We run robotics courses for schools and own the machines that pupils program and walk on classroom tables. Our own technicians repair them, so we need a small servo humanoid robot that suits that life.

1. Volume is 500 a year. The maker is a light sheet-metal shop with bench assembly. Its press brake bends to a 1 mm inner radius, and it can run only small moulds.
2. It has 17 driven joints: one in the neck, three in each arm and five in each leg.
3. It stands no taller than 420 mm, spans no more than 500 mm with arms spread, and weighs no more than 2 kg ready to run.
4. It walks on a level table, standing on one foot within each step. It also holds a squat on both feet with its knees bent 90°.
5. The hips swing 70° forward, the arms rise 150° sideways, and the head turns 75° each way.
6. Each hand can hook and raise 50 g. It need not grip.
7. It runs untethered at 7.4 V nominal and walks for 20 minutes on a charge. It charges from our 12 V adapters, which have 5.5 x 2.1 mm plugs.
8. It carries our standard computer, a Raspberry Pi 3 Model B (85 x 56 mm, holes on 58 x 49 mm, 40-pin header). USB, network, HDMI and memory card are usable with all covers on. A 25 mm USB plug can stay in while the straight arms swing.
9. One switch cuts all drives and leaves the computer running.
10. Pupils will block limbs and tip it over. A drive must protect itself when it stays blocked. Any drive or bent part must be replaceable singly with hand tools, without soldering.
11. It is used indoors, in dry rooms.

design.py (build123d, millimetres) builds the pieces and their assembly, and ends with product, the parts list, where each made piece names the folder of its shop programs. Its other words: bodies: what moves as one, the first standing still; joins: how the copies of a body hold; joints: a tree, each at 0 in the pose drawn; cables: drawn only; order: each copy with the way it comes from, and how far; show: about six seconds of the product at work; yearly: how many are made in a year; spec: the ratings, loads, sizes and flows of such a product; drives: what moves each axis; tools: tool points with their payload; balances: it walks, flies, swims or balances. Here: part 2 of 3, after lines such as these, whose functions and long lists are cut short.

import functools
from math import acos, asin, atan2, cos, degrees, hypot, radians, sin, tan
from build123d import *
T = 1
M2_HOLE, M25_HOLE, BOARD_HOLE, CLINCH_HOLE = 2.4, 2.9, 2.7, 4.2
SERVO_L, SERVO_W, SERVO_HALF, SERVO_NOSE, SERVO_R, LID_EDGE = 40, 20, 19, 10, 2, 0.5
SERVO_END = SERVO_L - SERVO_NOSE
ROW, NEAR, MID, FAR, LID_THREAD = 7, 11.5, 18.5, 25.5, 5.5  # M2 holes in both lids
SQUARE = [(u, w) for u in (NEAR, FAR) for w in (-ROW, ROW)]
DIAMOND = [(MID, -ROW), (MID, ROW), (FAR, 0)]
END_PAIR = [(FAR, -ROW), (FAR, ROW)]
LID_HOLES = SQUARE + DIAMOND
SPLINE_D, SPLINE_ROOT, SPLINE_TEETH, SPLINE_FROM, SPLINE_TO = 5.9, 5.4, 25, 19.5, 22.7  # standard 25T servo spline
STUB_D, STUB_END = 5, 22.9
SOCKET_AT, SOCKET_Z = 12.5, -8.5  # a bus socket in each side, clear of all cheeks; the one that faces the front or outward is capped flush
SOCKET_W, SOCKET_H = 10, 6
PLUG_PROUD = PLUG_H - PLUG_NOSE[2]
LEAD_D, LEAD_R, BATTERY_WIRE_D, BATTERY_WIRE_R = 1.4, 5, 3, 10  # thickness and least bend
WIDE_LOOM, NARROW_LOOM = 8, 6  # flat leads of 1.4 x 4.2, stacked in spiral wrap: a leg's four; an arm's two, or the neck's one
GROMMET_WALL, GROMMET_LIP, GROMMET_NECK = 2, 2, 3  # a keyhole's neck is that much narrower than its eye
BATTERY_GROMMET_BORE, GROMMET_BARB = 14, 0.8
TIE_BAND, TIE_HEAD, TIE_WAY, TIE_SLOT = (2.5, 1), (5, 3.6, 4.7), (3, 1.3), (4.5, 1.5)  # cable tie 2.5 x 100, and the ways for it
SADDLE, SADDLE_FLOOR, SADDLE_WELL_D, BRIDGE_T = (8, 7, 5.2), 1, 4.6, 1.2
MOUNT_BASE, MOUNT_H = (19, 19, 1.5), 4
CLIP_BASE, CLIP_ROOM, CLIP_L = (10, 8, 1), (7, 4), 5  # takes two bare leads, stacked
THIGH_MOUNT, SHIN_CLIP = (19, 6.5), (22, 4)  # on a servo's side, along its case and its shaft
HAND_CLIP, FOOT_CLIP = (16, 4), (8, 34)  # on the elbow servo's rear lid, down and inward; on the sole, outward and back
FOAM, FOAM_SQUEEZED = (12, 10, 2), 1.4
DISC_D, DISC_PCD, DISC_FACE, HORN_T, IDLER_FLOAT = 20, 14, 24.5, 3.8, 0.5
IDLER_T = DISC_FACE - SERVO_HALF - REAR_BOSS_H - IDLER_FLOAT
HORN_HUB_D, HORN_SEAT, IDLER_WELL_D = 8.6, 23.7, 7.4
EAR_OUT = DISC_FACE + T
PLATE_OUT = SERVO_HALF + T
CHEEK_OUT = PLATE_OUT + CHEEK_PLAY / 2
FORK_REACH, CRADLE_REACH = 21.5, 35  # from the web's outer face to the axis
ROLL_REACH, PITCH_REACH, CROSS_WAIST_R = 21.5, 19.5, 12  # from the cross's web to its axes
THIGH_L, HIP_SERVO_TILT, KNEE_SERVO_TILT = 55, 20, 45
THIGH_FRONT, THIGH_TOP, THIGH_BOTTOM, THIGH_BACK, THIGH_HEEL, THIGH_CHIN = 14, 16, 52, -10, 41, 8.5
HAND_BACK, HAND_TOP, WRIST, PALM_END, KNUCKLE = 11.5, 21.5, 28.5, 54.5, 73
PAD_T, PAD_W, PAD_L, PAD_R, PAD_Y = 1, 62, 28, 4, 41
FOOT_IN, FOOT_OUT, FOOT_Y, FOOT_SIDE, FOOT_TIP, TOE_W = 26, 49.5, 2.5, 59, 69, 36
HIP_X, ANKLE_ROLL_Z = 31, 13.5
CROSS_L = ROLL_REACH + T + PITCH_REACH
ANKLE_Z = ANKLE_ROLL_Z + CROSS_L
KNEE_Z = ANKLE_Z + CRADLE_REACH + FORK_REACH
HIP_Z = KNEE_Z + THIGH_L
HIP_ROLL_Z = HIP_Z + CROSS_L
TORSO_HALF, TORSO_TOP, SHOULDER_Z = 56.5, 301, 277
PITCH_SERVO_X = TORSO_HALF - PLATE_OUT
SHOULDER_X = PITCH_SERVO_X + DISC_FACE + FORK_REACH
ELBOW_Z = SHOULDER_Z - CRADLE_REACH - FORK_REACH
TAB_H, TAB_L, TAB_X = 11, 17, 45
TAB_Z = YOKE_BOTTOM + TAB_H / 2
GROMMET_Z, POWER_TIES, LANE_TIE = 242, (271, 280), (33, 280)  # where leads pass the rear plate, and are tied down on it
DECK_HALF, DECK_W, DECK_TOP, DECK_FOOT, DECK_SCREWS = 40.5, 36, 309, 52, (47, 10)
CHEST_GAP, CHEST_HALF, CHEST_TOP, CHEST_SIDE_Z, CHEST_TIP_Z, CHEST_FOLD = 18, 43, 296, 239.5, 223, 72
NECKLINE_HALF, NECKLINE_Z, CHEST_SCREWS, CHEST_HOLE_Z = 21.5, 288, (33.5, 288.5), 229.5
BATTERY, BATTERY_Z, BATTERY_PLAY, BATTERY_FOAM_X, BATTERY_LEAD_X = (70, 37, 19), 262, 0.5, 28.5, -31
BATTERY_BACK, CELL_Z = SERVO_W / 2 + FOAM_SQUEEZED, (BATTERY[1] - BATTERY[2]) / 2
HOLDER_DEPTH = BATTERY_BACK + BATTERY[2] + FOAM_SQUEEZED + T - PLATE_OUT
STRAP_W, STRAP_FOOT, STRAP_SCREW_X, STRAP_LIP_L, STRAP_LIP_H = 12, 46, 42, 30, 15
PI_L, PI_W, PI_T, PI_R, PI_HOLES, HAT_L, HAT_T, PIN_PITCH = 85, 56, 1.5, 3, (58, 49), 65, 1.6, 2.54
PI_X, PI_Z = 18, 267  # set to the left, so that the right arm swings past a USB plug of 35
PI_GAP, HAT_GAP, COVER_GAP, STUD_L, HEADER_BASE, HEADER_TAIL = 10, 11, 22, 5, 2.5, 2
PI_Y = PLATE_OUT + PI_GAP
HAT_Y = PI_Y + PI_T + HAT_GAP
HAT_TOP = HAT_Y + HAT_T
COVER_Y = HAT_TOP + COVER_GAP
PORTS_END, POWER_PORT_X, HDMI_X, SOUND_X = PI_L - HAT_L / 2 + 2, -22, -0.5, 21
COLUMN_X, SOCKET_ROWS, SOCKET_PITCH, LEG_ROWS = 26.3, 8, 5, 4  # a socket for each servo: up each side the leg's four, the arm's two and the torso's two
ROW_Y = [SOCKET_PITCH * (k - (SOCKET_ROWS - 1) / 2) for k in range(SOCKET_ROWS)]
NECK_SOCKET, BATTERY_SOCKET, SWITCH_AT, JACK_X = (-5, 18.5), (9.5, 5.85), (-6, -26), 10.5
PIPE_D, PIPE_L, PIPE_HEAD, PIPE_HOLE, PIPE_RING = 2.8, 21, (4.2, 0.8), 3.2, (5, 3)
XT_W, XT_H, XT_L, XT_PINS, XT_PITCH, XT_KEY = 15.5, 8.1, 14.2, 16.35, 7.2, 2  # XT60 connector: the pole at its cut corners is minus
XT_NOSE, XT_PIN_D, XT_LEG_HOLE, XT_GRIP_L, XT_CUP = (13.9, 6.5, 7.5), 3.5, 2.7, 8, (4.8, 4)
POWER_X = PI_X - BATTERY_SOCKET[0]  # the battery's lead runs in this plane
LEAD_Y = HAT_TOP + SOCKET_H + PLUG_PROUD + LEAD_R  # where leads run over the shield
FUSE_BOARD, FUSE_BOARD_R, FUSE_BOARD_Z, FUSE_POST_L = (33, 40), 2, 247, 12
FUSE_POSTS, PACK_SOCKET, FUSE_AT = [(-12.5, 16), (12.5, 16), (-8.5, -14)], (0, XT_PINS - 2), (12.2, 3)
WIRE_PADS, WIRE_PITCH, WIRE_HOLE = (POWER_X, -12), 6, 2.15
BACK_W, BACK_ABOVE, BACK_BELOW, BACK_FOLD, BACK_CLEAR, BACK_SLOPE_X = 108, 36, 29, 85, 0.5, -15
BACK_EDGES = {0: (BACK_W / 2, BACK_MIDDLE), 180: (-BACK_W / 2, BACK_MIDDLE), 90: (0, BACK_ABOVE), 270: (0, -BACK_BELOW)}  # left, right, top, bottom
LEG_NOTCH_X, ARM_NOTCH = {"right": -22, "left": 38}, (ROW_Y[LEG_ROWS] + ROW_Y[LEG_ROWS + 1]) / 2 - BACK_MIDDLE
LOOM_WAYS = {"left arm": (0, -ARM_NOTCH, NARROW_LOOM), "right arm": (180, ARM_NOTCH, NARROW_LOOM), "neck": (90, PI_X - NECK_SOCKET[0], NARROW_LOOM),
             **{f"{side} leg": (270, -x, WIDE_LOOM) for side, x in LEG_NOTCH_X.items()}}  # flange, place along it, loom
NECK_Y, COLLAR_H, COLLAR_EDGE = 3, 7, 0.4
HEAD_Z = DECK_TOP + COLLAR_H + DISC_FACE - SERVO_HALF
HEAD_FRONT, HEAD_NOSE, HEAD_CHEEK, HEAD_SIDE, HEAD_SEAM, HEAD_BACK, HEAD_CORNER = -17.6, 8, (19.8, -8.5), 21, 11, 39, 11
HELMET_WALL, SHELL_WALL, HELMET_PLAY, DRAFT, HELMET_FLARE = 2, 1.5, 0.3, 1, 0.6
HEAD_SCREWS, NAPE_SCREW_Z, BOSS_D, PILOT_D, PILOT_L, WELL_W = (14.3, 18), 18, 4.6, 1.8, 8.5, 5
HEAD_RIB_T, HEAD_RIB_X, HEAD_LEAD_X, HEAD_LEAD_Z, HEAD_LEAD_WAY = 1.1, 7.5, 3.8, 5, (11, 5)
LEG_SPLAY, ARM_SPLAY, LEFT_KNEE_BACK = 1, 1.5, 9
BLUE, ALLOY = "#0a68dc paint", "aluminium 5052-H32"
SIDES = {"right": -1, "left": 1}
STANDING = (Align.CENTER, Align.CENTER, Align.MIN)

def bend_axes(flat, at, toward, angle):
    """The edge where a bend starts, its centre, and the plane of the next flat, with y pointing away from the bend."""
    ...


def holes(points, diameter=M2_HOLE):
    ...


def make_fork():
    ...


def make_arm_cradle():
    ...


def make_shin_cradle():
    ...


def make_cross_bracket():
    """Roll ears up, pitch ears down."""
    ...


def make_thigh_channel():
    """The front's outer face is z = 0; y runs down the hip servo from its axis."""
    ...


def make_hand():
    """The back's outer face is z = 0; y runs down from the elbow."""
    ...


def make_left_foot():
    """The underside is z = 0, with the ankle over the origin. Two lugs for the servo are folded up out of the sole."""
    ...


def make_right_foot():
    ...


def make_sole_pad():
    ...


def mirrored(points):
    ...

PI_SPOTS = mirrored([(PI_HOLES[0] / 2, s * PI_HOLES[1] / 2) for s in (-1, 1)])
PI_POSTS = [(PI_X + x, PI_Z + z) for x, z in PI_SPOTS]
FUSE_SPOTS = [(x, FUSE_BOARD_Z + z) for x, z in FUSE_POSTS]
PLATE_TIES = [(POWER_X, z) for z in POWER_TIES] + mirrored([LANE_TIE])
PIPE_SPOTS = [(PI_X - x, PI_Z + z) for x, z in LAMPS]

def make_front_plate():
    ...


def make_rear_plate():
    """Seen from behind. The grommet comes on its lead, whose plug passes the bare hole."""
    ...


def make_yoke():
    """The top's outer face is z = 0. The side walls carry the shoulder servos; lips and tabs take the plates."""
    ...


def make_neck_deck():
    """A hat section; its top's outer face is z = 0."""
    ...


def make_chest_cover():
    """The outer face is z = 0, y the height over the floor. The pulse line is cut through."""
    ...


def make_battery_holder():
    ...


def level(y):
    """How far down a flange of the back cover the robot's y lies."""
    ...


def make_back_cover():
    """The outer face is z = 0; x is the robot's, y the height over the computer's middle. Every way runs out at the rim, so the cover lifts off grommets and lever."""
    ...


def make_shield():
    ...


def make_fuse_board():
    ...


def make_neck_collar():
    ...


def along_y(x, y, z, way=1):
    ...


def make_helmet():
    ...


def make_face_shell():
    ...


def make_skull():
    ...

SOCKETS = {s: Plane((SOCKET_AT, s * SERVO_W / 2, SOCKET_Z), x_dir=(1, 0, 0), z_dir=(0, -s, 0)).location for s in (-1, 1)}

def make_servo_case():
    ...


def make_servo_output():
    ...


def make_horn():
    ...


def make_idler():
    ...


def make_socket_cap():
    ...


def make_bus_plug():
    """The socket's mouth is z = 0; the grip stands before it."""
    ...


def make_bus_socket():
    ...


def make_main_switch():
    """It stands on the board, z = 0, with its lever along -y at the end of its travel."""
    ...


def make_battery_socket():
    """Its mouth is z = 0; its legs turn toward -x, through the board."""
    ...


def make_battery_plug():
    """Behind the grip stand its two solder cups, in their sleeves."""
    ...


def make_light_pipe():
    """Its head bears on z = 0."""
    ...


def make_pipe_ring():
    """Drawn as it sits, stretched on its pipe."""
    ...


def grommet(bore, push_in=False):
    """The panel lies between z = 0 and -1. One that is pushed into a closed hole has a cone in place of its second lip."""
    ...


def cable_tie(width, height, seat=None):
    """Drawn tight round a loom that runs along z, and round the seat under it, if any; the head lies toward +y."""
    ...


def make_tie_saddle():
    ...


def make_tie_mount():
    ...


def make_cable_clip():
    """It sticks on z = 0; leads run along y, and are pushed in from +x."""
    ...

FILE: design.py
def make_foam_pad():
    with BuildPart() as pad:
        Box(*FOAM, align=STANDING)
    return pad.part


def pan_screw(d, length, head_d, head_h, point=0.24):
    """A cross-recessed pan head; it bears on z = 0."""
    with BuildPart() as screw:
        with BuildSketch(Plane.XZ):
            with BuildLine():
                Polyline((0.3 * head_d, head_h), (0, head_h), (0, -length), (max(d / 2 - point, 0.2), -length), (d / 2, point - length), (d / 2, 0), (head_d / 2, 0), (head_d / 2, 0.45 * head_h))
                TangentArc((head_d / 2, 0.45 * head_h), (0.3 * head_d, head_h), tangent=(-0.15, 1))
            make_face()
        revolve(axis=Axis.Z)
        with Locations((0, 0, head_h)):
            for angle in (0, 90):
                Box(0.52 * head_d, 0.12 * head_d, 1.2 * head_h, rotation=(0, 0, angle), mode=Mode.SUBTRACT)
    return screw.part


def make_m2_screw():
    return pan_screw(2, 5, 4, 1.6)


def make_saddle_screw():
    return pan_screw(2, 6, 4, 1.6)


def make_collar_screw():
    return pan_screw(2, 12, 4, 1.6)


def make_m25_screw():
    return pan_screw(2.5, 5, 5, 2.1, 0.3)


def make_horn_screw():
    return pan_screw(3, 6, 5.6, 2.4, 0.36)


def make_idler_screw():
    return pan_screw(2.5, 5, 7, 1.5, 0.3)


def make_head_screw():
    return pan_screw(2.2, 9.5, 4.2, 1.8, 1.7)


def make_lock_nut():
    with BuildPart() as nut:
        with BuildSketch():
            RegularPolygon(2, 6, major_radius=False)
        extrude(amount=1.6)
        with Locations((0, 0, 1.6)):
            Cone(1.9, 1.6, 0.6, align=STANDING)
        Hole(1)
    return nut.part


def make_clinch_nut():
    with BuildPart() as nut:
        Cylinder(3.15, 1.5, align=STANDING)
        with Locations((0, 0, -0.9)):
            Cylinder(CLINCH_HOLE / 2, 0.9, align=STANDING)
        Hole(1.25)
    return nut.part


def make_clinch_standoff():
    """Its head lies flush in the sheet, at z = 0."""
    with BuildPart() as post:
        Cylinder(CLINCH_HOLE / 2, FUSE_POST_L, align=STANDING)
        Hole(1.25)
    return post.part


def tapped(length):
    return min(STUD_L, length - 2)


def standoff(length):
    """M2.5, male-female; the stud points to -z."""
    with BuildPart() as post:
        with BuildSketch():
            RegularPolygon(2.5, 6, major_radius=False)
        extrude(amount=length)
        with Locations((0, 0, -STUD_L)):
            Cylinder(1.25, STUD_L, align=STANDING)
        with Locations((0, 0, length)):
            Hole(1.25, tapped(length))
    return post.part


def make_battery():
    with BuildPart() as pack:
        with BuildSketch(Plane.YZ):
            with Locations((0, BATTERY[2] / 2)):
                SlotOverall(*BATTERY[1:])
        extrude(amount=BATTERY[0] / 2, both=True)
        fillet(pack.edges().filter_by(Axis.X, reverse=True), 1)
    return pack.part


def make_computer():
    with BuildPart() as board:
        with BuildSketch():
            with Locations(((PI_L - HAT_L) / 2, 0)):
                RectangleRounded(PI_L, PI_W, PI_R)
            holes(PI_SPOTS, 2.75)
        extrude(amount=PI_T)
    return board.part


def make_computer_ports():
    """Network and USB sockets at the end; power, HDMI and sound along the lower edge."""
    with BuildPart() as ports:
        for y, length, width, height, mouths in ((-17.75, 21, 16, 13.5, [(12, 9, 6)]), (1, 17, 14, 15.5, [(12.5, 5, 4), (12.5, 5, 12)]), (19, 17, 14, 15.5, [(12.5, 5, 4), (12.5, 5, 12)])):
            with Locations((PORTS_END - length / 2, y, PI_T)):
                Box(length, width, height, align=STANDING)
            for wide, high, z in mouths:
                with Locations((PORTS_END, y, PI_T + z)):
                    Box(18, wide, high, mode=Mode.SUBTRACT)
        for x, width, depth, height in ((POWER_PORT_X, 7.5, 5.5, 3), (HDMI_X, 15, 11.5, 6.5), (SOUND_X, 7, 13, 6)):
            with Locations((x, (depth - PI_W) / 2 - 1, PI_T)):
                Box(width, depth, height, align=STANDING)
            with Locations((x, -PI_W / 2 - 1, PI_T + height / 2)):
                Box(width - 1.2, 8, height - 1.2, mode=Mode.SUBTRACT)
    return ports.part


def make_computer_chips():
    """Processor, hub, card holder with its card, and the header with its forty pins and their solder tails."""
    with BuildPart() as chips:
        for x, y, size in ((-5.5, 3, 14), (24, 7, 9)):
            with Locations((x, y, PI_T)):
                Box(size, size, 1.2, align=STANDING)
        with Locations((-25, 0, -1.5)):
            Box(12, 12, 1.5, align=STANDING)
        with Locations((-27.5, 0, -1.2)):
            Box(15, 11, 0.8, align=STANDING)
        with Locations((0, PI_HOLES[1] / 2, PI_T)):
            Box(20 * PIN_PITCH, 2 * PIN_PITCH, HEADER_BASE, align=STANDING)
            with GridLocations(PIN_PITCH, PIN_PITCH, 20, 2):
                Box(0.64, 0.64, HEADER_BASE + 6, align=STANDING)
        with Locations((0, PI_HOLES[1] / 2, -HEADER_TAIL)), GridLocations(PIN_PITCH, PIN_PITCH, 20, 2):
            Box(0.64, 0.64, HEADER_TAIL, align=STANDING)
    return chips.part


def make_header_socket():
    """Hangs from the shield's underside, z = 0."""
    height = HAT_GAP - HEADER_BASE
    with BuildPart() as socket:
        with Locations((0, 0, -height)):
            Box(20 * PIN_PITCH, 2 * PIN_PITCH, height, align=STANDING)
            with GridLocations(PIN_PITCH, PIN_PITCH, 20, 2):
                Box(0.64, 0.64, 6.5, align=STANDING, mode=Mode.SUBTRACT)
    return socket.part



X, Y, Z = Vector(1, 0, 0), Vector(0, 1, 0), Vector(0, 0, 1)
FLIP = Rot(X=180)
POSE, BODIES, PLACES = {"torso": Location()}, {"torso": []}, {}
JOINTS, DRIVES, JOINS, ORDER, SERVOS, ANGLES = [], [], [], [], {}, {}
GRIPS, TIES = {}, []  # where the leads are held on each link, and the ties that go on once they are laid
LOOMS = {WIDE_LOOM: "Wide", NARROW_LOOM: "Narrow"}


def frame(origin, x, z):
    return Plane(origin, x_dir=x, z_dir=z).location


def put(piece, body, place):
    PLACES.setdefault(piece, []).append(POSE[body] * place)
    BODIES[body].append(copy := f"{piece}-{len(PLACES[piece])}")
    return copy


def point(body, at):
    return tuple(round(v, 3) for v in (POSE[body] * Pos(at)).position)


def way(body, direction):
    return tuple(round(v, 5) for v in (POSE[body] * Pos(direction)).position - POSE[body].position)


def step(copies, body=None, direction=None, travel=12):
    copies = [copies] if isinstance(copies, str) else copies
    return {"put": copies, "from": way(body, direction), "travel": travel} if body else {"put": copies}


def group(name, steps):
    ORDER.append({"group": name, "steps": steps})
    return "@" + name


def up(place):
    return Plane(place).z_dir


def screws(piece, body, places):
    """Screws that stand parallel, as one step."""
    return step([put(piece, body, place) for place in places], body, up(places[0]), 16)


def hinge(name, parent, child, at, axis, low, high, angle=0, **more):
    POSE[child], BODIES[child] = POSE[parent] * Pos(at) * Location((0, 0, 0), axis, angle) * Pos(at).inverse(), []
    ANGLES[name] = angle
    JOINTS.append({"name": name, "type": "hinge", "on": parent, "moves": child, "at": point(parent, at), "axis": way(parent, axis), "range": [round(low - angle, 1), round(high - angle, 1)], **more})


def stick(piece, body, place, ground):
    """A self-adhesive clip or mount, and its step."""
    copy = put(piece, body, place)
    JOINS.append([copy, ground, "glue"])
    return copy, step(copy, body, up(place), 3)


def clip(body, place, ground):
    GRIPS[body] = place * Pos(0, 0, CLIP_BASE[2] + LEAD_D / 2)
    return stick("Cable clip", body, place, ground)[1]


def tie_down(body, holder, top, loom):
    """A tie round a loom and the bridge that it lies on."""
    GRIPS[body] = top * Pos(0, 0, loom / 2)
    TIES.append(put(f"{LOOMS[loom]} seat tie", body, GRIPS[body] * Rot(X=90)))
    JOINS.append([TIES[-1], holder, "tie"])


def saddle(body, place, loom, screw="Saddle screw"):
    """A tie's saddle, under a screw that the link has there anyway."""
    copy = put("Tie saddle", body, place)
    tie_down(body, copy, place * Pos(0, 0, SADDLE[2]), loom)
    return [step(copy, body, up(place), 3), screws(screw, body, [place * Pos(0, 0, SADDLE_FLOOR)])]


STALL, HOLDING, SPEED = 1.67, 0.55, 350  # N m stalled at 7.4 V; N m for good, estimated at a third of that; degrees a second


class Servo:
    """A servo with its discs, built aside as a group. Its case runs along `along`, its horn faces `facing`, and its lead comes in at the side toward `outlet`."""

    def __init__(self, joint, case_body, horn_body, at, along, facing, outlet, clock=Z, idler=True):
        self.body, self.horn_body, self.facing = case_body, horn_body, facing
        self.place, self.disc = frame(at, along, facing), frame(at, clock, facing)
        self.case, self.output = put("Servo case", case_body, self.place), put("Servo output", horn_body, self.disc)
        self.side = 1 if Plane(self.place).y_dir.dot(outlet) > 0 else -1
        self.along, self.out = along, Plane(self.place).y_dir * self.side
        self.plug, cap = (put(piece, case_body, self.place * SOCKETS[k * self.side]) for piece, k in (("Bus plug", 1), ("Socket cap", -1)))
        self.horn = step(put("Horn", horn_body, self.disc), case_body, facing)
        steps = [step([self.case, self.output]), step(cap, case_body, -self.out, 5)]
        if idler:
            steps.append(self.horn)
            steps.append(step(put("Idler", horn_body, self.disc * FLIP), case_body, -facing))
            steps.append(screws("Idler screw", case_body, [self.place * FLIP * Pos(0, 0, STUB_END)]))
        self.unit = group(joint + " servo", steps)
        JOINS.extend([part, self.case, "press"] for part in (self.plug, cap))
        DRIVES.append({"joint": joint, "by": [self.case, self.output], "rated": HOLDING, "peak": STALL, "speed": SPEED, "brake": False})
        SERVOS[joint] = self

    def lid_screws(self, side, pattern, height=CHEEK_OUT):
        """Through a cheek or plate into the horn's lid (1) or the idler's (-1)."""
        return screws("Case screw", self.body, [self.place * Pos(u, w, side * height) * Rot(X=90 - side * 90) for u, w in pattern])

    def disc_screws(self, side=1, piece="Disc screw", height=EAR_OUT, quarters=range(4)):
        face = self.disc * Rot(X=90 - side * 90)
        return screws(piece, self.horn_body, [face * Rot(Z=90 * k) * Pos(DISC_PCD / 2, 0, height) for k in quarters])

    def horn_screw(self):
        return screws("Horn screw", self.horn_body, [self.disc * Pos(0, 0, HORN_SEAT)])

    def beside(self, u, z, height=0):
        """A point over the side that takes the lead."""
        return (self.place * Pos(u, self.side * (SERVO_W / 2 + height), z)).position

    def plug_in(self):
        return step(self.plug, self.body, self.out, 5)

    def inlet(self):
        """Where the lead ends, in the back of its plug."""
        return self.body, self.beside(SOCKET_AT, SOCKET_Z, PLUG_PROUD), -self.out

    def on_side(self, at):
        """A place on the side that takes the lead, with y along the case."""
        return frame(self.beside(*at), self.facing, self.out)

    def ear_screws(self, idler_quarters=range(4)):
        return [self.horn_screw(), self.disc_screws(1), self.disc_screws(-1, quarters=idler_quarters)]


def bolted_link(body, servo, cradle_piece, rear_pattern):
    """A servo in its cradle, web to web with the fork of the next joint."""
    web = servo.place * frame((CRADLE_REACH, 0, 0), Z, -X)
    spots = [web * Rot(Z=45 + 90 * k) * Pos(DISC_PCD / 2, 0, T) * Rot(Z=-45 - 90 * k) for k in range(4)]
    return [step(put(cradle_piece, body, web)), step(put("Fork", body, web * FLIP), body, -up(web)), screws("Web screw", body, spots),
            step([put("Lock nut", body, spot * Pos(0, 0, -2 * T) * FLIP) for spot in spots], body, -up(web)),
            step(servo.unit, body, up(web), 45), servo.lid_screws(1, SQUARE), servo.lid_screws(-1, rear_pattern)]


def leg(side, s):
    link = lambda name: f"{side} {name}"
    at = lambda z: Vector(s * HIP_X, 0, z)
    hip, thigh, shin, ankle, foot = map(link, ("hip", "thigh", "shin", "ankle", "foot"))
    back = LEFT_KNEE_BACK * (s > 0)
    tiptoe = degrees(asin((HIP_Z - ANKLE_Z) * (1 - cos(radians(back))) / (PAD_Y + PAD_L / 2 - FOOT_Y)))
    room = {"right shoulder roll": 90, "left shoulder roll": 90, f"{'left' if s < 0 else 'right'} hip roll": 15}  # the arms and the other leg make way
    hinge(link("hip roll"), "torso", hip, at(HIP_ROLL_Z), -s * Y, -10, 60, LEG_SPLAY, after=room)
    hinge(link("hip pitch"), hip, thigh, at(HIP_Z), -X, -45, 82, -back)  # the channel meets the cross just beyond
    hinge(link("knee"), thigh, shin, at(KNEE_Z), X, -20, 110, -2 * back)
    hinge(link("ankle pitch"), shin, ankle, at(ANKLE_Z), -X, -70, 70, -back - tiptoe)
    hinge(link("ankle roll"), ankle, foot, at(ANKLE_ROLL_Z), -s * Y, -25, 25, -LEG_SPLAY)

    down, slant = (-Z).rotate(Axis.X, -HIP_SERVO_TILT), Z.rotate(Axis.X, KNEE_SERVO_TILT)
    ahead = (-Y).rotate(Axis.X, -HIP_SERVO_TILT)
    Servo(link("hip roll"), "torso", hip, at(HIP_ROLL_Z), Z, -Y, -s * X)
    pitch = Servo(link("hip pitch"), thigh, hip, at(HIP_Z), down, -s * X, Y)
    knee = Servo(link("knee"), thigh, shin, at(KNEE_Z), slant, -s * X, Y)
    tilt = Servo(link("ankle pitch"), shin, ankle, at(ANKLE_Z), Z, -s * X, Y)
    roll = Servo(link("ankle roll"), foot, ankle, at(ANKLE_ROLL_Z), s * X, -Y, Z)

    sole = put(f"{side.title()} foot", foot, Pos(s * HIP_X, 0, PAD_T))
    pads = [put("Sole pad", foot, Pos(s * (HIP_X + (FOOT_OUT - FOOT_IN) / 2), FOOT_Y + k * PAD_Y, 0)) for k in (-1, 1)]
    JOINS.extend([pad, sole, "glue"] for pad in pads)
    foot_unit = group(foot, [step(sole), step(pads, foot, -Z), step(roll.unit, foot, Z, 30), roll.lid_screws(1, SQUARE),
                             roll.lid_screws(-1, [(NEAR, -s * ROW), (FAR, -s * ROW), (FAR, 0)])])
    shin_unit = group(shin, [*bolted_link(shin, tilt, "Shin cradle", DIAMOND), clip(shin, tilt.on_side(SHIN_CLIP), tilt.case)])
    channel = put("Thigh channel", thigh, frame(at(HIP_Z) + ahead * THIGH_FRONT, X, -ahead))
    mount, mounting = stick("Tie mount", thigh, pitch.on_side(THIGH_MOUNT), pitch.case)
    tie_down(thigh, mount, pitch.on_side(THIGH_MOUNT) * Pos(0, 0, MOUNT_H), WIDE_LOOM)
    thigh_unit = group(thigh, [step(channel), step(pitch.unit, thigh, -ahead, 40), pitch.lid_screws(-1, DIAMOND), pitch.lid_screws(1, [(MID, s * ROW), (FAR, s * ROW)]),
                               step(knee.unit, thigh, -slant, 45), knee.lid_screws(-1, [(MID, s * ROW), (FAR, 0)]), knee.lid_screws(1, END_PAIR), mounting])
    lower = put("Cross bracket", ankle, Pos(at(ANKLE_ROLL_Z + ROLL_REACH + T)) * FLIP)
    upper = put("Cross bracket", hip, Pos(at(HIP_Z + PITCH_REACH)))
    heel = clip(foot, frame((s * (HIP_X + FOOT_CLIP[0]), FOOT_CLIP[1], PAD_T + T), -Y, Z), sole)
    return group(link("leg"), [step(foot_unit), step(lower, ankle, Z, 30), *roll.ear_screws(), heel, step(shin_unit, ankle, Z, 30), *tilt.ear_screws(),
                               step(thigh_unit, shin, Z, 30), *knee.ear_screws(), step(upper, hip, Z, 30), *pitch.ear_screws()])


def arm(side, s):
    link = lambda name: f"{side} {name}"
    at = lambda z: Vector(s * SHOULDER_X, 0, z)
    shoulder, upper, hand = map(link, ("shoulder", "upper arm", "hand"))
    hinge(link("shoulder pitch"), "torso", shoulder, at(SHOULDER_Z), -X, -120, 120)
    hinge(link("shoulder roll"), shoulder, upper, at(SHOULDER_Z), -s * Y, 0, 170, ARM_SPLAY)
    hinge(link("elbow"), upper, hand, at(ELBOW_Z), -s * Y, -90, 90, after={link("shoulder roll"): 90})

    Servo(link("shoulder pitch"), "torso", shoulder, (s * PITCH_SERVO_X, 0, SHOULDER_Z), -Z, s * X, Y, clock=Y + Z, idler=False)
    roll = Servo(link("shoulder roll"), upper, shoulder, at(SHOULDER_Z), -Z, -Y, -s * X)
    elbow = Servo(link("elbow"), hand, upper, at(ELBOW_Z), -Z, -Y, -s * X)
    palm = put("Hand", hand, frame(at(ELBOW_Z) + s * HAND_BACK * X, s * Y, -s * X))
    hand_unit = group(hand, [step(palm), step(elbow.unit, hand, -s * X, 30), elbow.lid_screws(1, END_PAIR), elbow.lid_screws(-1, END_PAIR)])
    rear_screws = [spot for spot in SQUARE if spot != (FAR, roll.side * ROW)]  # the fourth, the lower inner one, also holds the saddle
    return group(link("arm"), [*bolted_link(upper, roll, "Arm cradle", rear_screws), *saddle(upper, frame(at(SHOULDER_Z - FAR) + (-s * ROW, CHEEK_OUT, 0), X, Y), NARROW_LOOM),
                               step(hand_unit, upper, -Z, 30), *elbow.ear_screws(),
                               clip(hand, frame(at(ELBOW_Z - HAND_CLIP[0]) + (-s * HAND_CLIP[1], SERVO_HALF, 0), -Z, Y), elbow.case)])


def head():
    hinge("neck", "torso", "head", (0, NECK_Y, DECK_TOP), Z, -90, 90)
    neck = Servo("neck", "head", "torso", (0, NECK_Y, HEAD_Z + SERVO_HALF), Y, -Z, X, clock=X, idler=False)
    base = Pos(0, NECK_Y, HEAD_Z)
    face, skull, helmet = (put(piece, "head", base) for piece in ("Face shell", "Skull", "Helmet"))
    nape = HEAD_BACK + HEAD_SIDE * tan(radians(DRAFT))
    pad = put("Foam pad", "head", base * along_y(0, -SERVO_NOSE, SERVO_HALF, -1).location)  # presses the servo against the skull
    JOINS.append([pad, neck.case, "glue"])
    return group("head", [
        step(neck.unit), neck.horn, neck.horn_screw(), neck.plug_in(), step(pad, "head", -Y), step(face, "head", -Y, 40), step(skull, "head", Y, 40),
        screws("Head screw", "head", [base * along_y(s * HEAD_SCREWS[0], HEAD_SEAM + 2, HEAD_SCREWS[1]).location for s in (-1, 1)]),
        step(helmet, "head", Z, 55), *saddle("head", base * frame((0, nape, NAPE_SCREW_Z), Z, Y), NARROW_LOOM, "Helmet screw"),
        step(put("Neck collar", "torso", Pos(0, NECK_Y, DECK_TOP)), "torso", -Z), step(put("Neck deck", "torso", Pos(0, 0, DECK_TOP) * FLIP), "torso", -Z),
        neck.disc_screws(piece="Collar screw", height=EAR_OUT + COLLAR_H)])


def facing(s, y, spots):
    """Places on a plane across the torso, y from its middle, that face the front (-1) or the back (1)."""
    return [along_y(x, s * y, z, s).location for x, z in spots]


def clinched(sheet, places, piece="Clinch nut", travel=5):
    nuts = [put(piece, "torso", place) for place in places]
    JOINS.extend([nut, sheet, "press"] for nut in nuts)
    return step(nuts, "torso", up(places[0]), travel)


def battery_coupling(board, place, mouth):
    """An XT60 socket that lies on its board with its mouth up, and the plug in it."""
    socket, plug = (put(f"Battery {half}", "torso", place * frame((*mouth, HAT_T + XT_H / 2), Z, -Y)) for half in ("socket", "plug"))
    JOINS.extend([[socket, board, "solder"], [plug, socket, "press"]])
    return socket, plug


def loom_way(name):
    """The eye of a keyhole, on the back cover's outer face; z points out, and y away from the rim."""
    toward, x, _ = LOOM_WAYS[name]
    return COVER_PLACE * bend_axes(Plane.XY, BACK_EDGES[toward], toward, BACK_FOLD)[2].location * Pos(x, level(LEAD_Y)) * FLIP


def back_cover():
    """Each loom leaves through a grommet, and a tie drawn round it just inside keeps a pull off its plugs."""
    cover = put("Back cover", "torso", COVER_PLACE)
    pipes = [put("Light pipe", "torso", place) for place in facing(1, COVER_Y + T, PIPE_SPOTS)]
    keepers = [put("Pipe ring", "torso", place * FLIP) for place in facing(1, COVER_Y, PIPE_SPOTS)]
    JOINS.extend([*pair, "press"] for pair in zip(keepers, pipes))
    steps, stops = [step(cover), step(pipes, "torso", Y, PIPE_L + 2), step(keepers, "torso", -Y, PIPE_L)], []
    for name, (_, _, loom) in LOOM_WAYS.items():
        eye = loom_way(name)
        ring = put("Grommet" if loom == WIDE_LOOM else "Small grommet", "torso", eye)
        JOINS.append([ring, cover, "snap"])
        steps.append(step(ring, "torso", -Plane(eye).y_dir, 48))
        stops.append(put(f"{LOOMS[loom]} stop tie", "torso", eye * Pos(0, 0, -T - GROMMET_LIP - TIE_HEAD[2] / 2) * Rot(Z=90 if name == "neck" else -90)))
    return [{"put": stops, "in_place": "tied"}, step(group("back cover", steps), "torso", Y, 50), screws("Frame screw", "torso", facing(1, COVER_Y + T, PI_POSTS))]


COMPUTER_PLACE, SHIELD_PLACE = (frame((PI_X, y, PI_Z), -X, Y) for y in (PI_Y, HAT_Y))
COVER_PLACE, FUSE_PLACE = frame((0, COVER_Y + T, PI_Z), X, -Y), frame((0, PLATE_OUT - FUSE_POST_L, FUSE_BOARD_Z), X, -Y)
LEG_JOINTS, ARM_JOINTS, TORSO_JOINTS = ("hip pitch", "knee", "ankle pitch", "ankle roll"), ("shoulder roll", "elbow"), ("hip roll", "shoulder pitch")
SHIELD_SOCKETS = {"neck": (*NECK_SOCKET, 1),  # place, and the way that the key points
                  **{f"{side} {joint}": (-s * COLUMN_X, y, s) for side, s in SIDES.items() for joint, y in zip(LEG_JOINTS[::s] + ARM_JOINTS + TORSO_JOINTS, ROW_Y)}}

def torso(legs, arms, head_unit):
    fit = lambda piece, place, direction, travel=12: step(put(piece, "torso", place), "torso", direction, travel)
    tabs, deck = mirrored([(TAB_X, TAB_Z)]), mirrored([(DECK_SCREWS[0], s * DECK_SCREWS[1]) for s in (-1, 1)])
    chest, strap = mirrored([CHEST_SCREWS]), mirrored([(STRAP_SCREW_X, BATTERY_Z)])
    inward = lambda places: [place * FLIP for place in places]
    yoke = put("Yoke", "torso", Pos(0, 0, TORSO_TOP) * FLIP)
    front = put("Front plate", "torso", frame(-SERVO_HALF * Y, X, -Y))
    rear = put("Rear plate", "torso", frame(SERVO_HALF * Y, -X, Y))
    hips = [SERVOS[f"{side} hip roll"] for side in SIDES]
    shoulders = [SERVOS[f"{side} shoulder pitch"] for side in SIDES]

    fuse_board = put("Fuse board", "torso", FUSE_PLACE)
    pack_socket, pack_plug = battery_coupling(fuse_board, FUSE_PLACE, PACK_SOCKET)  # the pack unplugs here, just behind its window
    ring = put("Battery grommet", "torso", inward(facing(1, SERVO_HALF, [(POWER_X, GROMMET_Z)]))[0])
    plate_ties = [put("Plate tie", "torso", frame((x, PLATE_OUT + BATTERY_WIRE_D / 2, z), X, Z)) for x, z in PLATE_TIES]
    JOINS.extend([[ring, rear, "snap"], *([tie, rear, "tie"] for tie in plate_ties)])
    front_unit = group("front plate", [step(front), clinched(front, inward(facing(-1, SERVO_HALF, strap)))])
    fuse_unit = group("fuse board", [step(fuse_board), step(pack_socket, "torso", -Y)])
    rear_unit = group("rear plate", [step(rear), clinched(rear, inward(facing(1, SERVO_HALF, PI_POSTS[:2]))),
                                     clinched(rear, inward(facing(1, PLATE_OUT, FUSE_SPOTS)), "Clinch standoff", FUSE_POST_L + 2) | {"from": way("torso", Y)},
                                     step(ring, "torso", -Y, 6), step(fuse_unit, "torso", -Y), screws("Frame screw", "torso", facing(-1, HAT_T - FUSE_PLACE.position.Y, FUSE_SPOTS))])

    steps = [step(yoke), clinched(yoke, inward([Pos(x, y, TORSO_TOP - T) for x, y in deck])),
             clinched(yoke, inward(facing(-1, SERVO_HALF - T, chest + tabs))), clinched(yoke, inward(facing(1, SERVO_HALF - T, PI_POSTS[2:] + tabs)))]
    for servo in shoulders:
        steps += [{"put": [servo.unit], "path": [way("torso", -7 * servo.facing), way("torso", -60 * Z)]}, servo.lid_screws(1, DIAMOND, PLATE_OUT), servo.horn]
    steps += [step(rear_unit, "torso", Y), screws("Frame screw", "torso", facing(1, PLATE_OUT, tabs)), screws("Computer standoff", "torso", facing(1, PLATE_OUT, PI_POSTS))]
    for servo in hips:
        steps += [step(servo.unit, "torso", -Z, 45), servo.lid_screws(-1, SQUARE, PLATE_OUT)]
    steps += [{"put": [front_unit], "path": [(0, 0, 3), (0, -15, 0)]}, screws("Frame screw", "torso", facing(-1, PLATE_OUT, tabs)), screws("Chest standoff", "torso", facing(-1, PLATE_OUT, chest)),
              *[servo.lid_screws(1, SQUARE, PLATE_OUT) for servo in hips],
              step(head_unit, "torso", Z, 20), screws("Frame screw", "torso", [Pos(x, y, TORSO_TOP + T) for x, y in deck])]
    for (side, s), servo, unit in zip(SIDES.items(), shoulders, arms):
        fork = put("Fork", servo.horn_body, frame((s * (PITCH_SERVO_X + DISC_FACE), 0, SHOULDER_Z), Y, s * X))
        steps += [step(fork, "torso", s * X), servo.horn_screw(), servo.disc_screws(), step(unit, "torso", s * X, 30), *SERVOS[f"{side} shoulder roll"].ear_screws()]
    for servo, unit in zip(hips, legs):
        lowest = frame(servo.place.position + (0, EAR_OUT, -DISC_PCD / 2), X, Y)  # this screw of the idler also holds the saddle
        steps += [step(unit, servo.horn_body, -Z, 30), *servo.ear_screws((0, 1, 3)), *saddle(servo.horn_body, lowest, WIDE_LOOM)]

    steps += [servo.plug_in() for joint, servo in SERVOS.items() if joint != "neck" and servo not in hips]  # the finished frame is wired
    steps += [{"put": [servo.plug], "path": [way("torso", 14 * servo.out), (0, 0, -24), (0, 45, 0)]} for servo in hips]
    steps.append({"put": TIES + plate_ties, "in_place": "tied"})

    cells = [BATTERY_Z + k * CELL_Z for k in (-1, 1)]
    for s, servo in zip(SIDES.values(), shoulders):
        pads = [put("Foam pad", "torso", place) for place in facing(-1, SERVO_W / 2, [(s * BATTERY_FOAM_X, z) for z in cells])]
        JOINS.extend([pad, servo.case, "glue"] for pad in pads)
        steps.append(step(pads, "torso", -Y))
    web = frame((0, -PLATE_OUT - HOLDER_DEPTH, BATTERY_Z), X, Y)
    holder, cushions = put("Battery holder", "torso", web), [put("Foam pad", "torso", web * Pos(0, k * CELL_Z, T)) for k in (-1, 1)]
    JOINS.extend([pad, holder, "glue"] for pad in cushions)
    holder_unit = group("battery holder", [step(holder), step(cushions, "torso", Y)])
    steps += [{"put": [pack_plug], "path": [(0, 0, XT_NOSE[2]), (0, -30, 0)]},
              fit("Battery", frame((0, -BATTERY_BACK, BATTERY_Z), X, -Y), -Y, 25),
              step(holder_unit, "torso", -Y, 25), screws("Frame screw", "torso", facing(-1, PLATE_OUT + T, strap)),
              fit("Chest cover", frame((0, -PLATE_OUT - CHEST_GAP - T, 0), -X, Y), -Y, 25), screws("Frame screw", "torso", facing(-1, PLATE_OUT + CHEST_GAP + T, chest))]

    shield, header = put("Shield", "torso", SHIELD_PLACE), put("Header socket", "torso", SHIELD_PLACE * Pos(0, PI_HOLES[1] / 2))
    switch = put("Main switch", "torso", SHIELD_PLACE * Pos(*SWITCH_AT, HAT_T))
    board, *fitted = (put(piece, "torso", COMPUTER_PLACE) for piece in ("Computer", "Computer ports", "Computer chips"))
    seats = [SHIELD_PLACE * frame((x, y, HAT_T + SOCKET_H), key * Y, -Z) for x, y, key in SHIELD_SOCKETS.values()]
    sockets, plugs = ([put(f"Bus {half}", "torso", seat) for seat in seats] for half in ("socket", "plug"))
    inlet, lead_plug = battery_coupling(shield, SHIELD_PLACE, BATTERY_SOCKET)
    JOINS.extend([*([part, shield, "solder"] for part in [header, switch] + sockets), *([part, board, "solder"] for part in fitted), *([*pair, "press"] for pair in zip(plugs, sockets))])
    shield_unit = group("shield", [step(shield), step(header, "torso", -Y), step([switch, inlet] + sockets, "torso", Y)])
    steps += [step([board, *fitted], "torso", Y, 20), screws("Shield standoff", "torso", facing(1, PI_Y + PI_T, PI_POSTS)), step(shield_unit, "torso", Y, 20),
              screws("Cover standoff", "torso", facing(1, HAT_TOP, PI_POSTS)), step(lead_plug, "torso", Z, XT_NOSE[2]), step(plugs, "torso", Y, 5), *back_cover()]
    ORDER.extend(steps)


torso([leg(*side) for side in SIDES.items()], [arm(*side) for side in SIDES.items()], head())


# Leads

def lead(*stations, d=LEAD_D, finish="black rubber"):
    return {"d": d, "finish": finish, "through": [[body, point(body, Vector(at)), way(body, Vector(heading).normalized())] for body, at, heading in stations]}


def over_socket(joint):
    return Vector(PI_X - SHIELD_SOCKETS[joint][0], LEAD_Y, PI_Z + SHIELD_SOCKETS[joint][1])


def from_shield(joint, toward):
    """A lead rises from its plug on the shield and turns to run under the cover."""
    return [("torso", over_socket(joint) - Y * LEAD_R, Y), ("torso", over_socket(joint) + toward.normalized() * LEAD_R, toward)]


def into_lane(joint, lane, heading):
    """From its plug a lead runs across the shield to the x of its lane, and turns up or down; to a near lane it runs aslant."""
    aside = X * (lane - over_socket(joint).X)
    corner, across = over_socket(joint) + aside, aside.normalized()
    if aside.length < 2 * LEAD_R:
        return [*from_shield(joint, aside + heading * 1.1 * LEAD_R), ("torso", corner + heading * 2.3 * LEAD_R, heading)]
    return [*from_shield(joint, across), ("torso", corner - across * LEAD_R, across), ("torso", corner + heading * LEAD_R, heading)]


def round_the_top(x, front, back, radius):
    """From the rear plate over the upper edges of computer and shield, well clear of their headers' solder tails."""
    crown = PI_Z + BACK_ABOVE
    return [("torso", (x, front, crown - radius), Z), ("torso", (x, front + radius, crown), Y), ("torso", (x, back - radius, crown), Y), ("torso", (x, back, crown - radius), -Z)]


def backward(stations):
    return [(body, at, -Vector(heading)) for body, at, heading in stations[::-1]]


def through(body, heading, aside=(0, 0, 0), length=CLIP_L):
    """Along a link's tie or clip."""
    return [(body, GRIPS[body].position + aside + heading * k * length / 2, heading) for k in (-1, 1)]


def out_of_cover(name, aside):
    """Through a loom's stop tie and grommet."""
    eye = loom_way(name)
    return [("torso", eye.position + aside + up(eye) * z, up(eye)) for z in (-T - GROMMET_LIP, GROMMET_LIP)]


def torso_leads(side, s):
    """Two leads go over the shield, down the rear plate under a tie, and in at a hatch."""
    on = lambda x, y, z, heading: ("torso", (s * x, y, z), (s * heading[0], *heading[1:]))

    def to_tie(joint, k):
        x, y = s * LANE_TIE[0] + k * LEAD_D * 0.6, PLATE_OUT + LEAD_D * (1 - k / 2)
        return [*into_lane(f"{side} {joint}", x, Z), *backward(round_the_top(x, y, LEAD_Y, LEAD_R)), ("torso", (x, y, LANE_TIE[1] - 1), -Z)]

    hip, shoulder = (SERVOS[f"{side} {joint}"] for joint in TORSO_JOINTS)
    aslant = (Z + Y / 2).normalized()
    return [lead(*to_tie("hip roll", -1), on(34, 22, 265, (0, 0, -1)), on(33, 18, 258.5, (-0.2, -1, -0.8)), on(29, 14.5, 251.5, (-0.8, 0, -1)), on(18, 14, 241, (-0.5, 0, -1)),
                 ("torso", hip.inlet()[1] + (hip.out + aslant) * LEAD_R, -aslant), hip.inlet()),
            lead(*to_tie("shoulder pitch", 1), on(30.5, 20.7, 270, (-0.5, 0, -1)), shoulder.inlet())]


def leg_leads(side, s):
    """Four leads in one loom as far as the thigh, with a loop behind each joint; from there the outermost always turns off to its servo."""
    pitch, knee, tilt, foot = servos = [SERVOS[f"{side} {joint}"] for joint in LEG_JOINTS]
    hip, thigh, shin, ankle, sole = (f"{side} {name}" for name in ("hip", "thigh", "shin", "ankle", "foot"))
    on = lambda body, out, y, z, heading: (body, (s * (HIP_X + out), y, z), (s * heading[0], *heading[1:]))
    leads = []
    for k, (joint, servo) in enumerate(zip(LEG_JOINTS, servos)):
        lane = (1.5 - k) * LEAD_D
        aside = X * s * lane
        route = [*into_lane(f"{side} {joint}", LEG_NOTCH_X[side] + s * lane, -Z)[:None if s < 0 or k else -1], *out_of_cover(f"{side} leg", aside),
                 ("torso", (s * (HIP_X + lane - 16), 50 + lane, HIP_ROLL_Z + 8 - lane), (s * 0.2, -1, -0.8)), *through(hip, -Z, aside),
                 on(hip, lane - 12, 53, HIP_Z + 4, (-0.1, 0.1, -1)), on(thigh, lane - 13, 37, HIP_Z - 14, (0.1, -1, 0.3)), *through(thigh, pitch.along, aside)]
        if servo is pitch:
            route += [(thigh, pitch.beside(THIGH_MOUNT[0] + 9, -2, 9), -pitch.facing), (thigh, pitch.beside(SOCKET_AT + LEAD_R, SOCKET_Z, PLUG_PROUD + LEAD_R), -pitch.along)]
        if servo is knee:
            route += [(thigh, knee.beside(SOCKET_AT + 1, SOCKET_Z + LEAD_R + 1, PLUG_PROUD + LEAD_R + 0.5), -knee.facing - knee.along / 3)]
        if servo in (tilt, foot):
            route += [on(thigh, lane - 2, 11, KNEE_Z + 17, (0, 0.8, -1)), on(shin, lane - 4, 24 - lane, KNEE_Z - 11, (0, 0, -1)), *through(shin, -Z, Y * LEAD_D * (k - 2))]
        if servo is tilt:
            route += [on(shin, -2, 17, ANKLE_Z + 10, (0.2, 1, -0.3)), on(shin, 3, 21, ANKLE_Z + 10, (1, 0, 0.3))]
        if servo is foot:
            route += [on(shin, -9, 35, ANKLE_Z + 9, (-0.2, 1, -0.3)), on(ankle, -12, 58, ANKLE_Z - 22, (0, -0.1, -1)), *through(sole, s * X),
                      on(sole, 18, 28, ANKLE_ROLL_Z, (0, -0.5, 1)), on(sole, 14.5, 14, ANKLE_ROLL_Z + 17.3, (-0.35, -1, 0))]
        leads.append(lead(*route, servo.inlet()))
    return leads


def arm_leads(side, s):
    """Two leads leave through the cover's side, hang in a loop behind the arm, and run up into its tie."""
    roll, elbow = (SERVOS[f"{side} {joint}"] for joint in ARM_JOINTS)
    upper, hand = f"{side} upper arm", f"{side} hand"
    on = lambda body, x, y, z, heading: (body, (s * x, y, z), (s * heading[0], *heading[1:]))
    inner, plug_z = SHOULDER_X - SERVO_W / 2, SHOULDER_Z - SOCKET_AT

    def loop(joint, k):
        lane = k * LEAD_D * 0.55
        return [*from_shield(f"{side} {joint}", s * X - Z * k * (s + 1) / 10), *out_of_cover(f"{side} arm", Z * lane), on("torso", 67 + lane, LEAD_Y, plug_z, (0, 0, -1)),
                on("torso", 66 + lane, LEAD_Y, ELBOW_Z - 4, (0, 0, -1)), on(upper, 67 + lane, 46, ELBOW_Z - 18, (0.1, -1, 0)), on(upper, 70 + lane, 35, ELBOW_Z - 2, (0.15, -0.3, 1)),
                *through(upper, Z, X * s * lane)]

    return [lead(*loop("shoulder roll", -1), on(upper, inner - 6, 20, plug_z - 2, (-0.6, -1, 0.3)), roll.inlet()),
            lead(*loop("elbow", 1), on(upper, inner + 6.5, 34, plug_z - 4, (0.5, 1, 0)), on(upper, inner + 8, 40, plug_z - 14, (0, 0, -1)), on(upper, inner + 8, 37, ELBOW_Z - 2, (0.2, -0.3, -1)),
                 on(hand, SHOULDER_X + 4, 27, ELBOW_Z - 15, (0, -1, -0.3)), *through(hand, -s * X), on(hand, inner - 7.5, 14.5, ELBOW_Z - 14, (0, -1, 0.2)), elbow.inlet())]


def neck_lead():
    """It loops behind the head, and passes the tie at the nape on its way in."""
    on = lambda x, y, z, heading: ("head", (x, NECK_Y + y, HEAD_Z + z), heading)
    gap, plug_z = SERVO_END + 2, SERVO_HALF - SOCKET_Z
    return lead(*from_shield("neck", Z), *out_of_cover("neck", X * LEAD_D), ("torso", (43, LEAD_Y + 4, HEAD_Z - 3), (1, 0, 0.4)), ("torso", (45, LEAD_Y + 2, HEAD_Z + 27), (-1, 0, 0.4)),
                *through("head", -X), on(-8.5, 46.5, 11.5, (0, -0.2, -1)), on(0, 43, HEAD_LEAD_Z, (1, -0.6, 0)),
                on(HEAD_LEAD_X, HEAD_BACK - 2, HEAD_LEAD_Z, -Y), on(HEAD_LEAD_X, gap, HEAD_LEAD_Z + LEAD_R, Z), on(HEAD_LEAD_X, gap, plug_z - 7, Z),
                on(9, gap - 0.5, plug_z - 1, (1, -0.3, 0.2)), on(15, SERVO_END - 7, plug_z, (0.3, -1, 0)), on(16.3, SOCKET_AT + 4.2, plug_z, -Y), SERVOS["neck"].inlet())


def battery_wires(k, finish):
    """Plus (1) or minus (-1): the pack's own lead to the fuse board, long enough to lift the pack out first, and the fused lead from there to the shield."""
    wire = lambda *stations: lead(*stations, d=BATTERY_WIRE_D, finish=finish)
    on = lambda x, y, z, heading: ("torso", (x, y, z), heading)
    r, plug, lying = BATTERY_WIRE_R, XT_GRIP_L + XT_CUP[1], PLATE_OUT + BATTERY_WIRE_D / 2
    pad, close, pole = (POWER_X - k * pitch / 2 for pitch in (WIRE_PITCH, BATTERY_WIRE_D, XT_PITCH))
    cup = (FUSE_PLACE * Pos(k * XT_PITCH / 2, PACK_SOCKET[1] + plug, HAT_T + XT_H / 2)).position
    ahead, outlet = Vector(-1, -1.25 + k / 10, 0).normalized(), Y.rotate(Axis.X, 48 + 12 * k)
    end = Vector(BATTERY_LEAD_X, -BATTERY_BACK - BATTERY[2] / 2, BATTERY_Z + CELL_Z) + outlet * BATTERY[2] / 2
    return [wire(("torso", cup, Z), ("torso", cup + (Z + ahead) * r, ahead), on(-21, end.Y, cup.Z + r - 0.5, (-1, 0, -0.2)), ("torso", end, (-1, 0, k / 4 - 1))),
            wire(on(pad, FUSE_PLACE.position.Y, FUSE_BOARD_Z + WIRE_PADS[1], Y), on((pad + close) / 2, PLATE_OUT - T / 2, GROMMET_Z - 1.5, (0, 1, 1.1)),
                 on(close, lying + GROMMET_LIP + 0.7, GROMMET_Z + r, Z), *[on(close, lying, z, Z) for z in (POWER_TIES[0] - 2, POWER_TIES[1] + 1)],
                 *round_the_top(pole, lying, HAT_TOP + XT_H / 2 + 1.2, r), on(pole, HAT_TOP + XT_H / 2, PI_Z + BATTERY_SOCKET[1] + plug, -Z))]


SWAY, LEAN = 27, 10  # over one foot, the hips move that far aside and the torso leans that many degrees, which eases the hip roll servo


def leg_angles(s, over, crouch, ahead, lift):
    """Hip roll, hip pitch, knee, ankle pitch and ankle roll that keep a sole level, in its track."""
    length, shin, lean = HIP_ROLL_Z - ANKLE_ROLL_Z, KNEE_Z - ANKLE_Z, radians(over * LEAN)
    out = length * sin(radians(LEG_SPLAY)) + HIP_X * (1 - cos(lean)) - s * over * SWAY
    down = length - crouch - lift - s * HIP_X * sin(lean)
    roll, reach = atan2(out, down), hypot(out, down) - 2 * CROSS_L
    knee = acos((reach ** 2 + ahead ** 2 - THIGH_L ** 2 - shin ** 2) / (2 * THIGH_L * shin))
    hip = atan2(ahead, reach) + atan2(shin * sin(knee), THIGH_L + shin * cos(knee))
    return [degrees(angle) for angle in (roll + s * lean, hip, knee, knee - hip, -roll)]


def stance(seconds, arms, over=0, feet=((0, 0), (0, 0)), crouch=11, neck=0):
    """An arm: pitch, roll, elbow; a foot: ahead, lifted."""
    angles = {"neck": neck}
    names = ("shoulder pitch", "shoulder roll", "elbow", "hip roll", *LEG_JOINTS)
    for (side, s), limb, foot in zip(SIDES.items(), arms, feet):
        angles.update({f"{side} {name}": angle for name, angle in zip(names, (*limb, *leg_angles(s, over, crouch, *foot)))})
    return {"move": {name: round(angle - ANGLES[name], 1) for name, angle in angles.items()}, "seconds": seconds}


def copies(piece, shape):
    return [place * shape for place in PLACES[piece]]


if __name__ == "__main__":
    m2_screw, head_screw = make_m2_screw(), make_head_screw()
    assembly = Compound(children=[
        *copies("Yoke", make_yoke()),  # Yoke
        *copies("Front plate", make_front_plate()),  # Front plate
        *copies("Rear plate", make_rear_plate()),  # Rear plate
        *copies("Neck deck", make_neck_deck()),  # Neck deck
        *copies("Chest cover", make_chest_cover()),  # Chest cover
        *copies("Back cover", make_back_cover()),  # Back cover
        *copies("Battery holder", make_battery_holder()),  # Battery holder
        *copies("Shield", make_shield()),  # Shield
        *copies("Fuse board", make_fuse_board()),  # Fuse board
        *copies("Neck collar", make_neck_collar()),  # Neck collar
        *copies("Face shell", make_face_shell()),  # Face shell
        *copies("Skull", make_skull()),  # Skull
        *copies("Helmet", make_helmet()),  # Helmet
        *copies("Fork", make_fork()),  # Fork
        *copies("Arm cradle", make_arm_cradle()),  # Arm cradle
        *copies("Hand", make_hand()),  # Hand
        *copies("Cross bracket", make_cross_bracket()),  # Cross bracket
        *copies("Thigh channel", make_thigh_channel()),  # Thigh channel
        *copies("Shin cradle", make_shin_cradle()),  # Shin cradle
        *copies("Left foot", make_left_foot()),  # Left foot
        *copies("Right foot", make_right_foot()),  # Right foot
        *copies("Sole pad", make_sole_pad()),  # Sole pad
        *copies("Servo case", make_servo_case()),  # Servo case
        *copies("Servo output", make_servo_output()),  # Servo output
        *copies("Horn", make_horn()),  # Horn
        *copies("Idler", make_idler()),  # Idler
        *copies("Bus plug", make_bus_plug()),  # Bus plug
        *copies("Socket cap", make_socket_cap()),  # Socket cap
        *copies("Bus socket", make_bus_socket()),  # Bus socket
        *copies("Main switch", make_main_switch()),  # Main switch
        *copies("Battery socket", make_battery_socket()),  # Battery socket
        *copies("Battery plug", make_battery_plug()),  # Battery plug
        *copies("Light pipe", make_light_pipe()),  # Light pipe
        *copies("Pipe ring", make_pipe_ring()),  # Pipe ring
        *copies("Grommet", grommet(WIDE_LOOM)),  # Grommet
        *copies("Small grommet", grommet(NARROW_LOOM)),  # Small grommet
        *copies("Battery grommet", grommet(BATTERY_GROMMET_BORE, push_in=True)),  # Battery grommet
        *copies("Wide stop tie", cable_tie(WIDE_LOOM, WIDE_LOOM)),  # Wide stop tie
        *copies("Narrow stop tie", cable_tie(NARROW_LOOM, NARROW_LOOM)),  # Narrow stop tie
        *copies("Wide seat tie", cable_tie(WIDE_LOOM, WIDE_LOOM, (SADDLE[0], BRIDGE_T))),  # Wide seat tie
        *copies("Narrow seat tie", cable_tie(NARROW_LOOM, NARROW_LOOM, (SADDLE[0], BRIDGE_T))),  # Narrow seat tie
        *copies("Plate tie", cable_tie(2 * BATTERY_WIRE_D, BATTERY_WIRE_D, (2 * BATTERY_WIRE_D, T))),  # Plate tie
        *copies("Tie saddle", make_tie_saddle()),  # Tie saddle
        *copies("Tie mount", make_tie_mount()),  # Tie mount
        *copies("Cable clip", make_cable_clip()),  # Cable clip
        *copies("Foam pad", make_foam_pad()),  # Foam pad
        *copies("Battery", make_battery()),  # Battery
        *copies("Computer", make_computer()),  # Computer
        *copies("Computer ports", make_computer_ports()),  # Computer ports
        *copies("Computer chips", make_computer_chips()),  # Computer chips
        *copies("Header socket", make_header_socket()),  # Header socket
        *copies("Computer standoff", standoff(PI_GAP)),  # Computer standoff
        *copies("Shield standoff", standoff(HAT_GAP)),  # Shield standoff
        *copies("Cover standoff", standoff(COVER_GAP)),  # Cover standoff
        *copies("Chest standoff", standoff(CHEST_GAP)),  # Chest standoff
        *copies("Disc screw", m2_screw),  # Disc screw
        *copies("Case screw", m2_screw),  # Case screw
        *copies("Web screw", m2_screw),  # Web screw
        *copies("Saddle screw", make_saddle_screw()),  # Saddle screw
        *copies("Lock nut", make_lock_nut()),  # Lock nut
        *copies("Horn screw", make_horn_screw()),  # Horn screw
        *copies("Idler screw", make_idler_screw()),  # Idler screw
        *copies("Collar screw", make_collar_screw()),  # Collar screw
        *copies("Frame screw", make_m25_screw()),  # Frame screw
        *copies("Clinch nut", make_clinch_nut()),  # Clinch nut
        *copies("Clinch standoff", make_clinch_standoff()),  # Clinch standoff
        *copies("Head screw", head_screw),  # Head screw
        *copies("Helmet screw", head_screw),  # Helmet screw
    ])


def thread(d, pitch, start, end, at=(0, 0), male=False):
    return {"male": male, "d": d, "pitch": pitch, "from": [*at, start], "to": [*at, end]}


def made(names, material, finish):
    return {name: {"folder": name.lower().replace(" ", "_"), "material": material, "finish": finish} for name in names}


def rubber_grommet(bore, grams):
    hole = bore + 2 * GROMMET_WALL
    return {"bought": f"rubber grommet for a {hole} mm hole, {hole} x {bore}, 1 mm panel", "material": "rubber", "finish": "black rubber", "grams": grams, "flexible": True}


def post(length):
    return {"bought": f"male-female hexagon standoff M2.5 x {length} + {STUD_L}, 5 across flats, brass", "material": "brass", "finish": "brass",
            "threads": [thread(2.5, 0.45, 0, -STUD_L, male=True), thread(2.5, 0.45, length, length - tapped(length))]}


SERVO = "digital bus servo 40 x 20 x 40.5, 270 degrees, double shaft, metal gears, potentiometer, 6 to 8.4 V, 1.67 N m, 2.4 A stall, with stall and heat cut-out and voltage read-back"
COMPUTER = "single-board computer Raspberry Pi 3 Model B with 16 GB card, 5 V 2.5 A"
CABLE_TIE = {"bought": "cable tie 2.5 x 100, nylon, 80 N", "material": "PA6", "finish": "black plastic", "grams": 0.2, "flexible": True}  # with its tail cut off
DISC_SPOTS = [(DISC_PCD / 2 * x, DISC_PCD / 2 * y) for x, y in ((1, 0), (0, 1), (-1, 0), (0, -1))]
SHEET_PIECES = ("Yoke", "Front plate", "Rear plate", "Neck deck", "Chest cover", "Back cover", "Battery holder", "Fork", "Arm cradle", "Hand",
                "Cross bracket", "Thigh channel", "Shin cradle", "Left foot", "Right foot")

product = {
    "name": "17-axis servo humanoid robot",
    "yearly": 500,
    "pieces": {
        **made(SHEET_PIECES, ALLOY, BLUE),
        **made(["Helmet"], "ABS", "#5aa2f8 plastic"), **made(["Face shell", "Skull"], "ABS", "black plastic"),
        **made(["Neck collar"], "acetal (POM)", "black plastic"), **made(["Sole pad"], "rubber", "black rubber"),
        **made(["Shield"], "FR4", "green"), **made(["Fuse board"], "FR4", "black plastic"),
        "Servo case": {"bought": SERVO, "material": "PA6-GF30", "finish": "black plastic", "grams": 56,
                       "threads": [thread(2, 0.4, s * SERVO_HALF, s * (SERVO_HALF - LID_THREAD), at) for at in LID_HOLES for s in (-1, 1)] + [thread(2.5, 0.45, -STUB_END, 6.5 - STUB_END)]},
        "Servo output": {"bought": SERVO, "material": "steel", "finish": "steel", "grams": 2, "threads": [thread(3, 0.5, SPLINE_TO, SPLINE_TO - 7)]},
        "Horn": {"bought": "servo disc horn 25T, 20 mm, 4 x M2 on 14, aluminium", "material": "aluminium", "finish": "#1c1c1e paint", "grams": 2,
                 "threads": [thread(2, 0.4, DISC_FACE, DISC_FACE - HORN_T, at) for at in DISC_SPOTS]},
        "Idler": {"bought": "servo idler disc 20 mm, 4 x M2 on 14, acetal", "material": "acetal (POM)", "finish": "black plastic", "grams": 1.2,
                  "threads": [thread(2, 0.4, DISC_FACE, DISC_FACE - IDLER_T, at) for at in DISC_SPOTS]},
        "Bus plug": {"bought": "keyed crimp plug JST EHR-3, 3 pins at 2.5 mm, 3 A", "material": "PA6", "finish": "black plastic", "grams": 0.2},
        "Socket cap": {"bought": "blanking cap for the servo's spare socket", "material": "PA6", "finish": "black plastic", "grams": 0.1},
        "Bus socket": {"bought": "top-entry board header JST B3B-EH-A, 3 pins at 2.5 mm, 3 A", "material": "PA6", "finish": "white plastic", "grams": 0.25},
        "Main switch": {"bought": "slide switch SP3T, right-angle, 12.7 x 4.4, 2 mm a step, lever 9, 30 V 0.3 A", "material": "steel", "finish": "black plastic", "grams": 0.8},
        "Battery socket": {"bought": "XT60PW-M board connector, 30 A, 60 A peak", "material": "PA6", "finish": "yellow plastic", "grams": 4},
        "Battery plug": {"bought": "XT60-F cable connector, 30 A, 60 A peak", "material": "PA6", "finish": "yellow plastic", "grams": 3.5},
        "Light pipe": {"bought": f"front-mount panel light pipe {PIPE_D} x {PIPE_L}, with a head of {PIPE_HEAD[0]}", "material": "PC", "finish": "clear", "grams": 0.16},
        "Pipe ring": {"bought": f"push-on retaining grommet for light pipes of {PIPE_D}, {PIPE_RING[0]} x {PIPE_RING[1]}, rubber", "material": "rubber", "finish": "black rubber", "grams": 0.05},
        "Grommet": rubber_grommet(WIDE_LOOM, 0.8), "Small grommet": rubber_grommet(NARROW_LOOM, 0.6), "Battery grommet": rubber_grommet(BATTERY_GROMMET_BORE, 1.2),
        **dict.fromkeys(("Wide stop tie", "Narrow stop tie", "Wide seat tie", "Narrow seat tie", "Plate tie"), CABLE_TIE),
        "Tie saddle": {"bought": "screw-down saddle 8 x 7 for an M2 screw and ties of 2.5, nylon", "material": "PA6", "finish": "black plastic", "grams": 0.2},
        "Tie mount": {"bought": "self-adhesive mount 19 x 19 for ties of 2.5, nylon", "material": "PA6", "finish": "black plastic", "grams": 0.7},
        "Cable clip": {"bought": "self-adhesive clip for flat leads, 10 x 8, nylon", "material": "PA6", "finish": "black plastic", "grams": 0.25},
        "Foam pad": {"bought": "self-adhesive foam pad 12 x 10 x 2", "material": "foam", "finish": "black rubber", "grams": 0.05},
        "Battery": {"bought": "lithium-ion battery pack of two 18650 cells, 7.4 V 2000 mAh, 30 A and 45 A for 1 s, 70 x 37 x 19, with XT60 lead and a protection board that reads its own thermistor",
                    "material": "lithium cell", "finish": "dark grey plastic", "grams": 95},
        "Computer": {"bought": COMPUTER, "material": "FR4", "finish": "#1d7a3a plastic", "grams": 18},
        "Computer ports": {"bought": COMPUTER, "material": "steel", "finish": "steel", "grams": 19},
        "Computer chips": {"bought": COMPUTER, "material": "PBT", "finish": "black plastic", "grams": 5},
        "Header socket": {"bought": "GPIO socket for HATs, 40 ways at 2.54 mm, 8.5 mm high", "material": "PBT", "finish": "black plastic", "grams": 3},
        "Computer standoff": post(PI_GAP), "Shield standoff": post(HAT_GAP), "Cover standoff": post(COVER_GAP), "Chest standoff": post(CHEST_GAP),
        # Screws and studs that go into metal threads take medium threadlocker, which is not listed
        "Disc screw": {"bought": "ISO7045 M2x5"}, "Case screw": {"bought": "ISO7045 M2x5"}, "Web screw": {"bought": "ISO7045 M2x5"}, "Lock nut": {"bought": "ISO10511 M2"},
        "Horn screw": {"bought": "ISO7045 M3x6"}, "Collar screw": {"bought": "ISO7045 M2x12"}, "Frame screw": {"bought": "ISO7045 M2.5x5"},
        "Idler screw": {"bought": "washer-head screw M2.5 x 5, cross recess", "material": "steel", "finish": "blackened steel", "threads": [thread(2.5, 0.45, 0, -5, male=True)]},
        "Saddle screw": {"bought": "ISO7045 M2x6"}, "Head screw": {"bought": "TAPPING 2.2x9.5"}, "Helmet screw": {"bought": "TAPPING 2.2x9.5"},
        "Clinch nut": {"bought": "CLINCH M2.5"}, "Clinch standoff": {"bought": f"STANDOFF M2.5x{FUSE_POST_L}"},
    },
    "bodies": BODIES,
    "joins": JOINS,
    "joints": JOINTS,
    "drives": DRIVES,
    "balances": True,
    "order": ORDER,
    "tools": [{"on": f"Hand-{k + 1}", "at": point(f"{side} hand", Vector(s * (SHOULDER_X - 4), 0, ELBOW_Z - KNUCKLE - 13)), "payload_kg": 0.05} for k, (side, s) in enumerate(SIDES.items())],
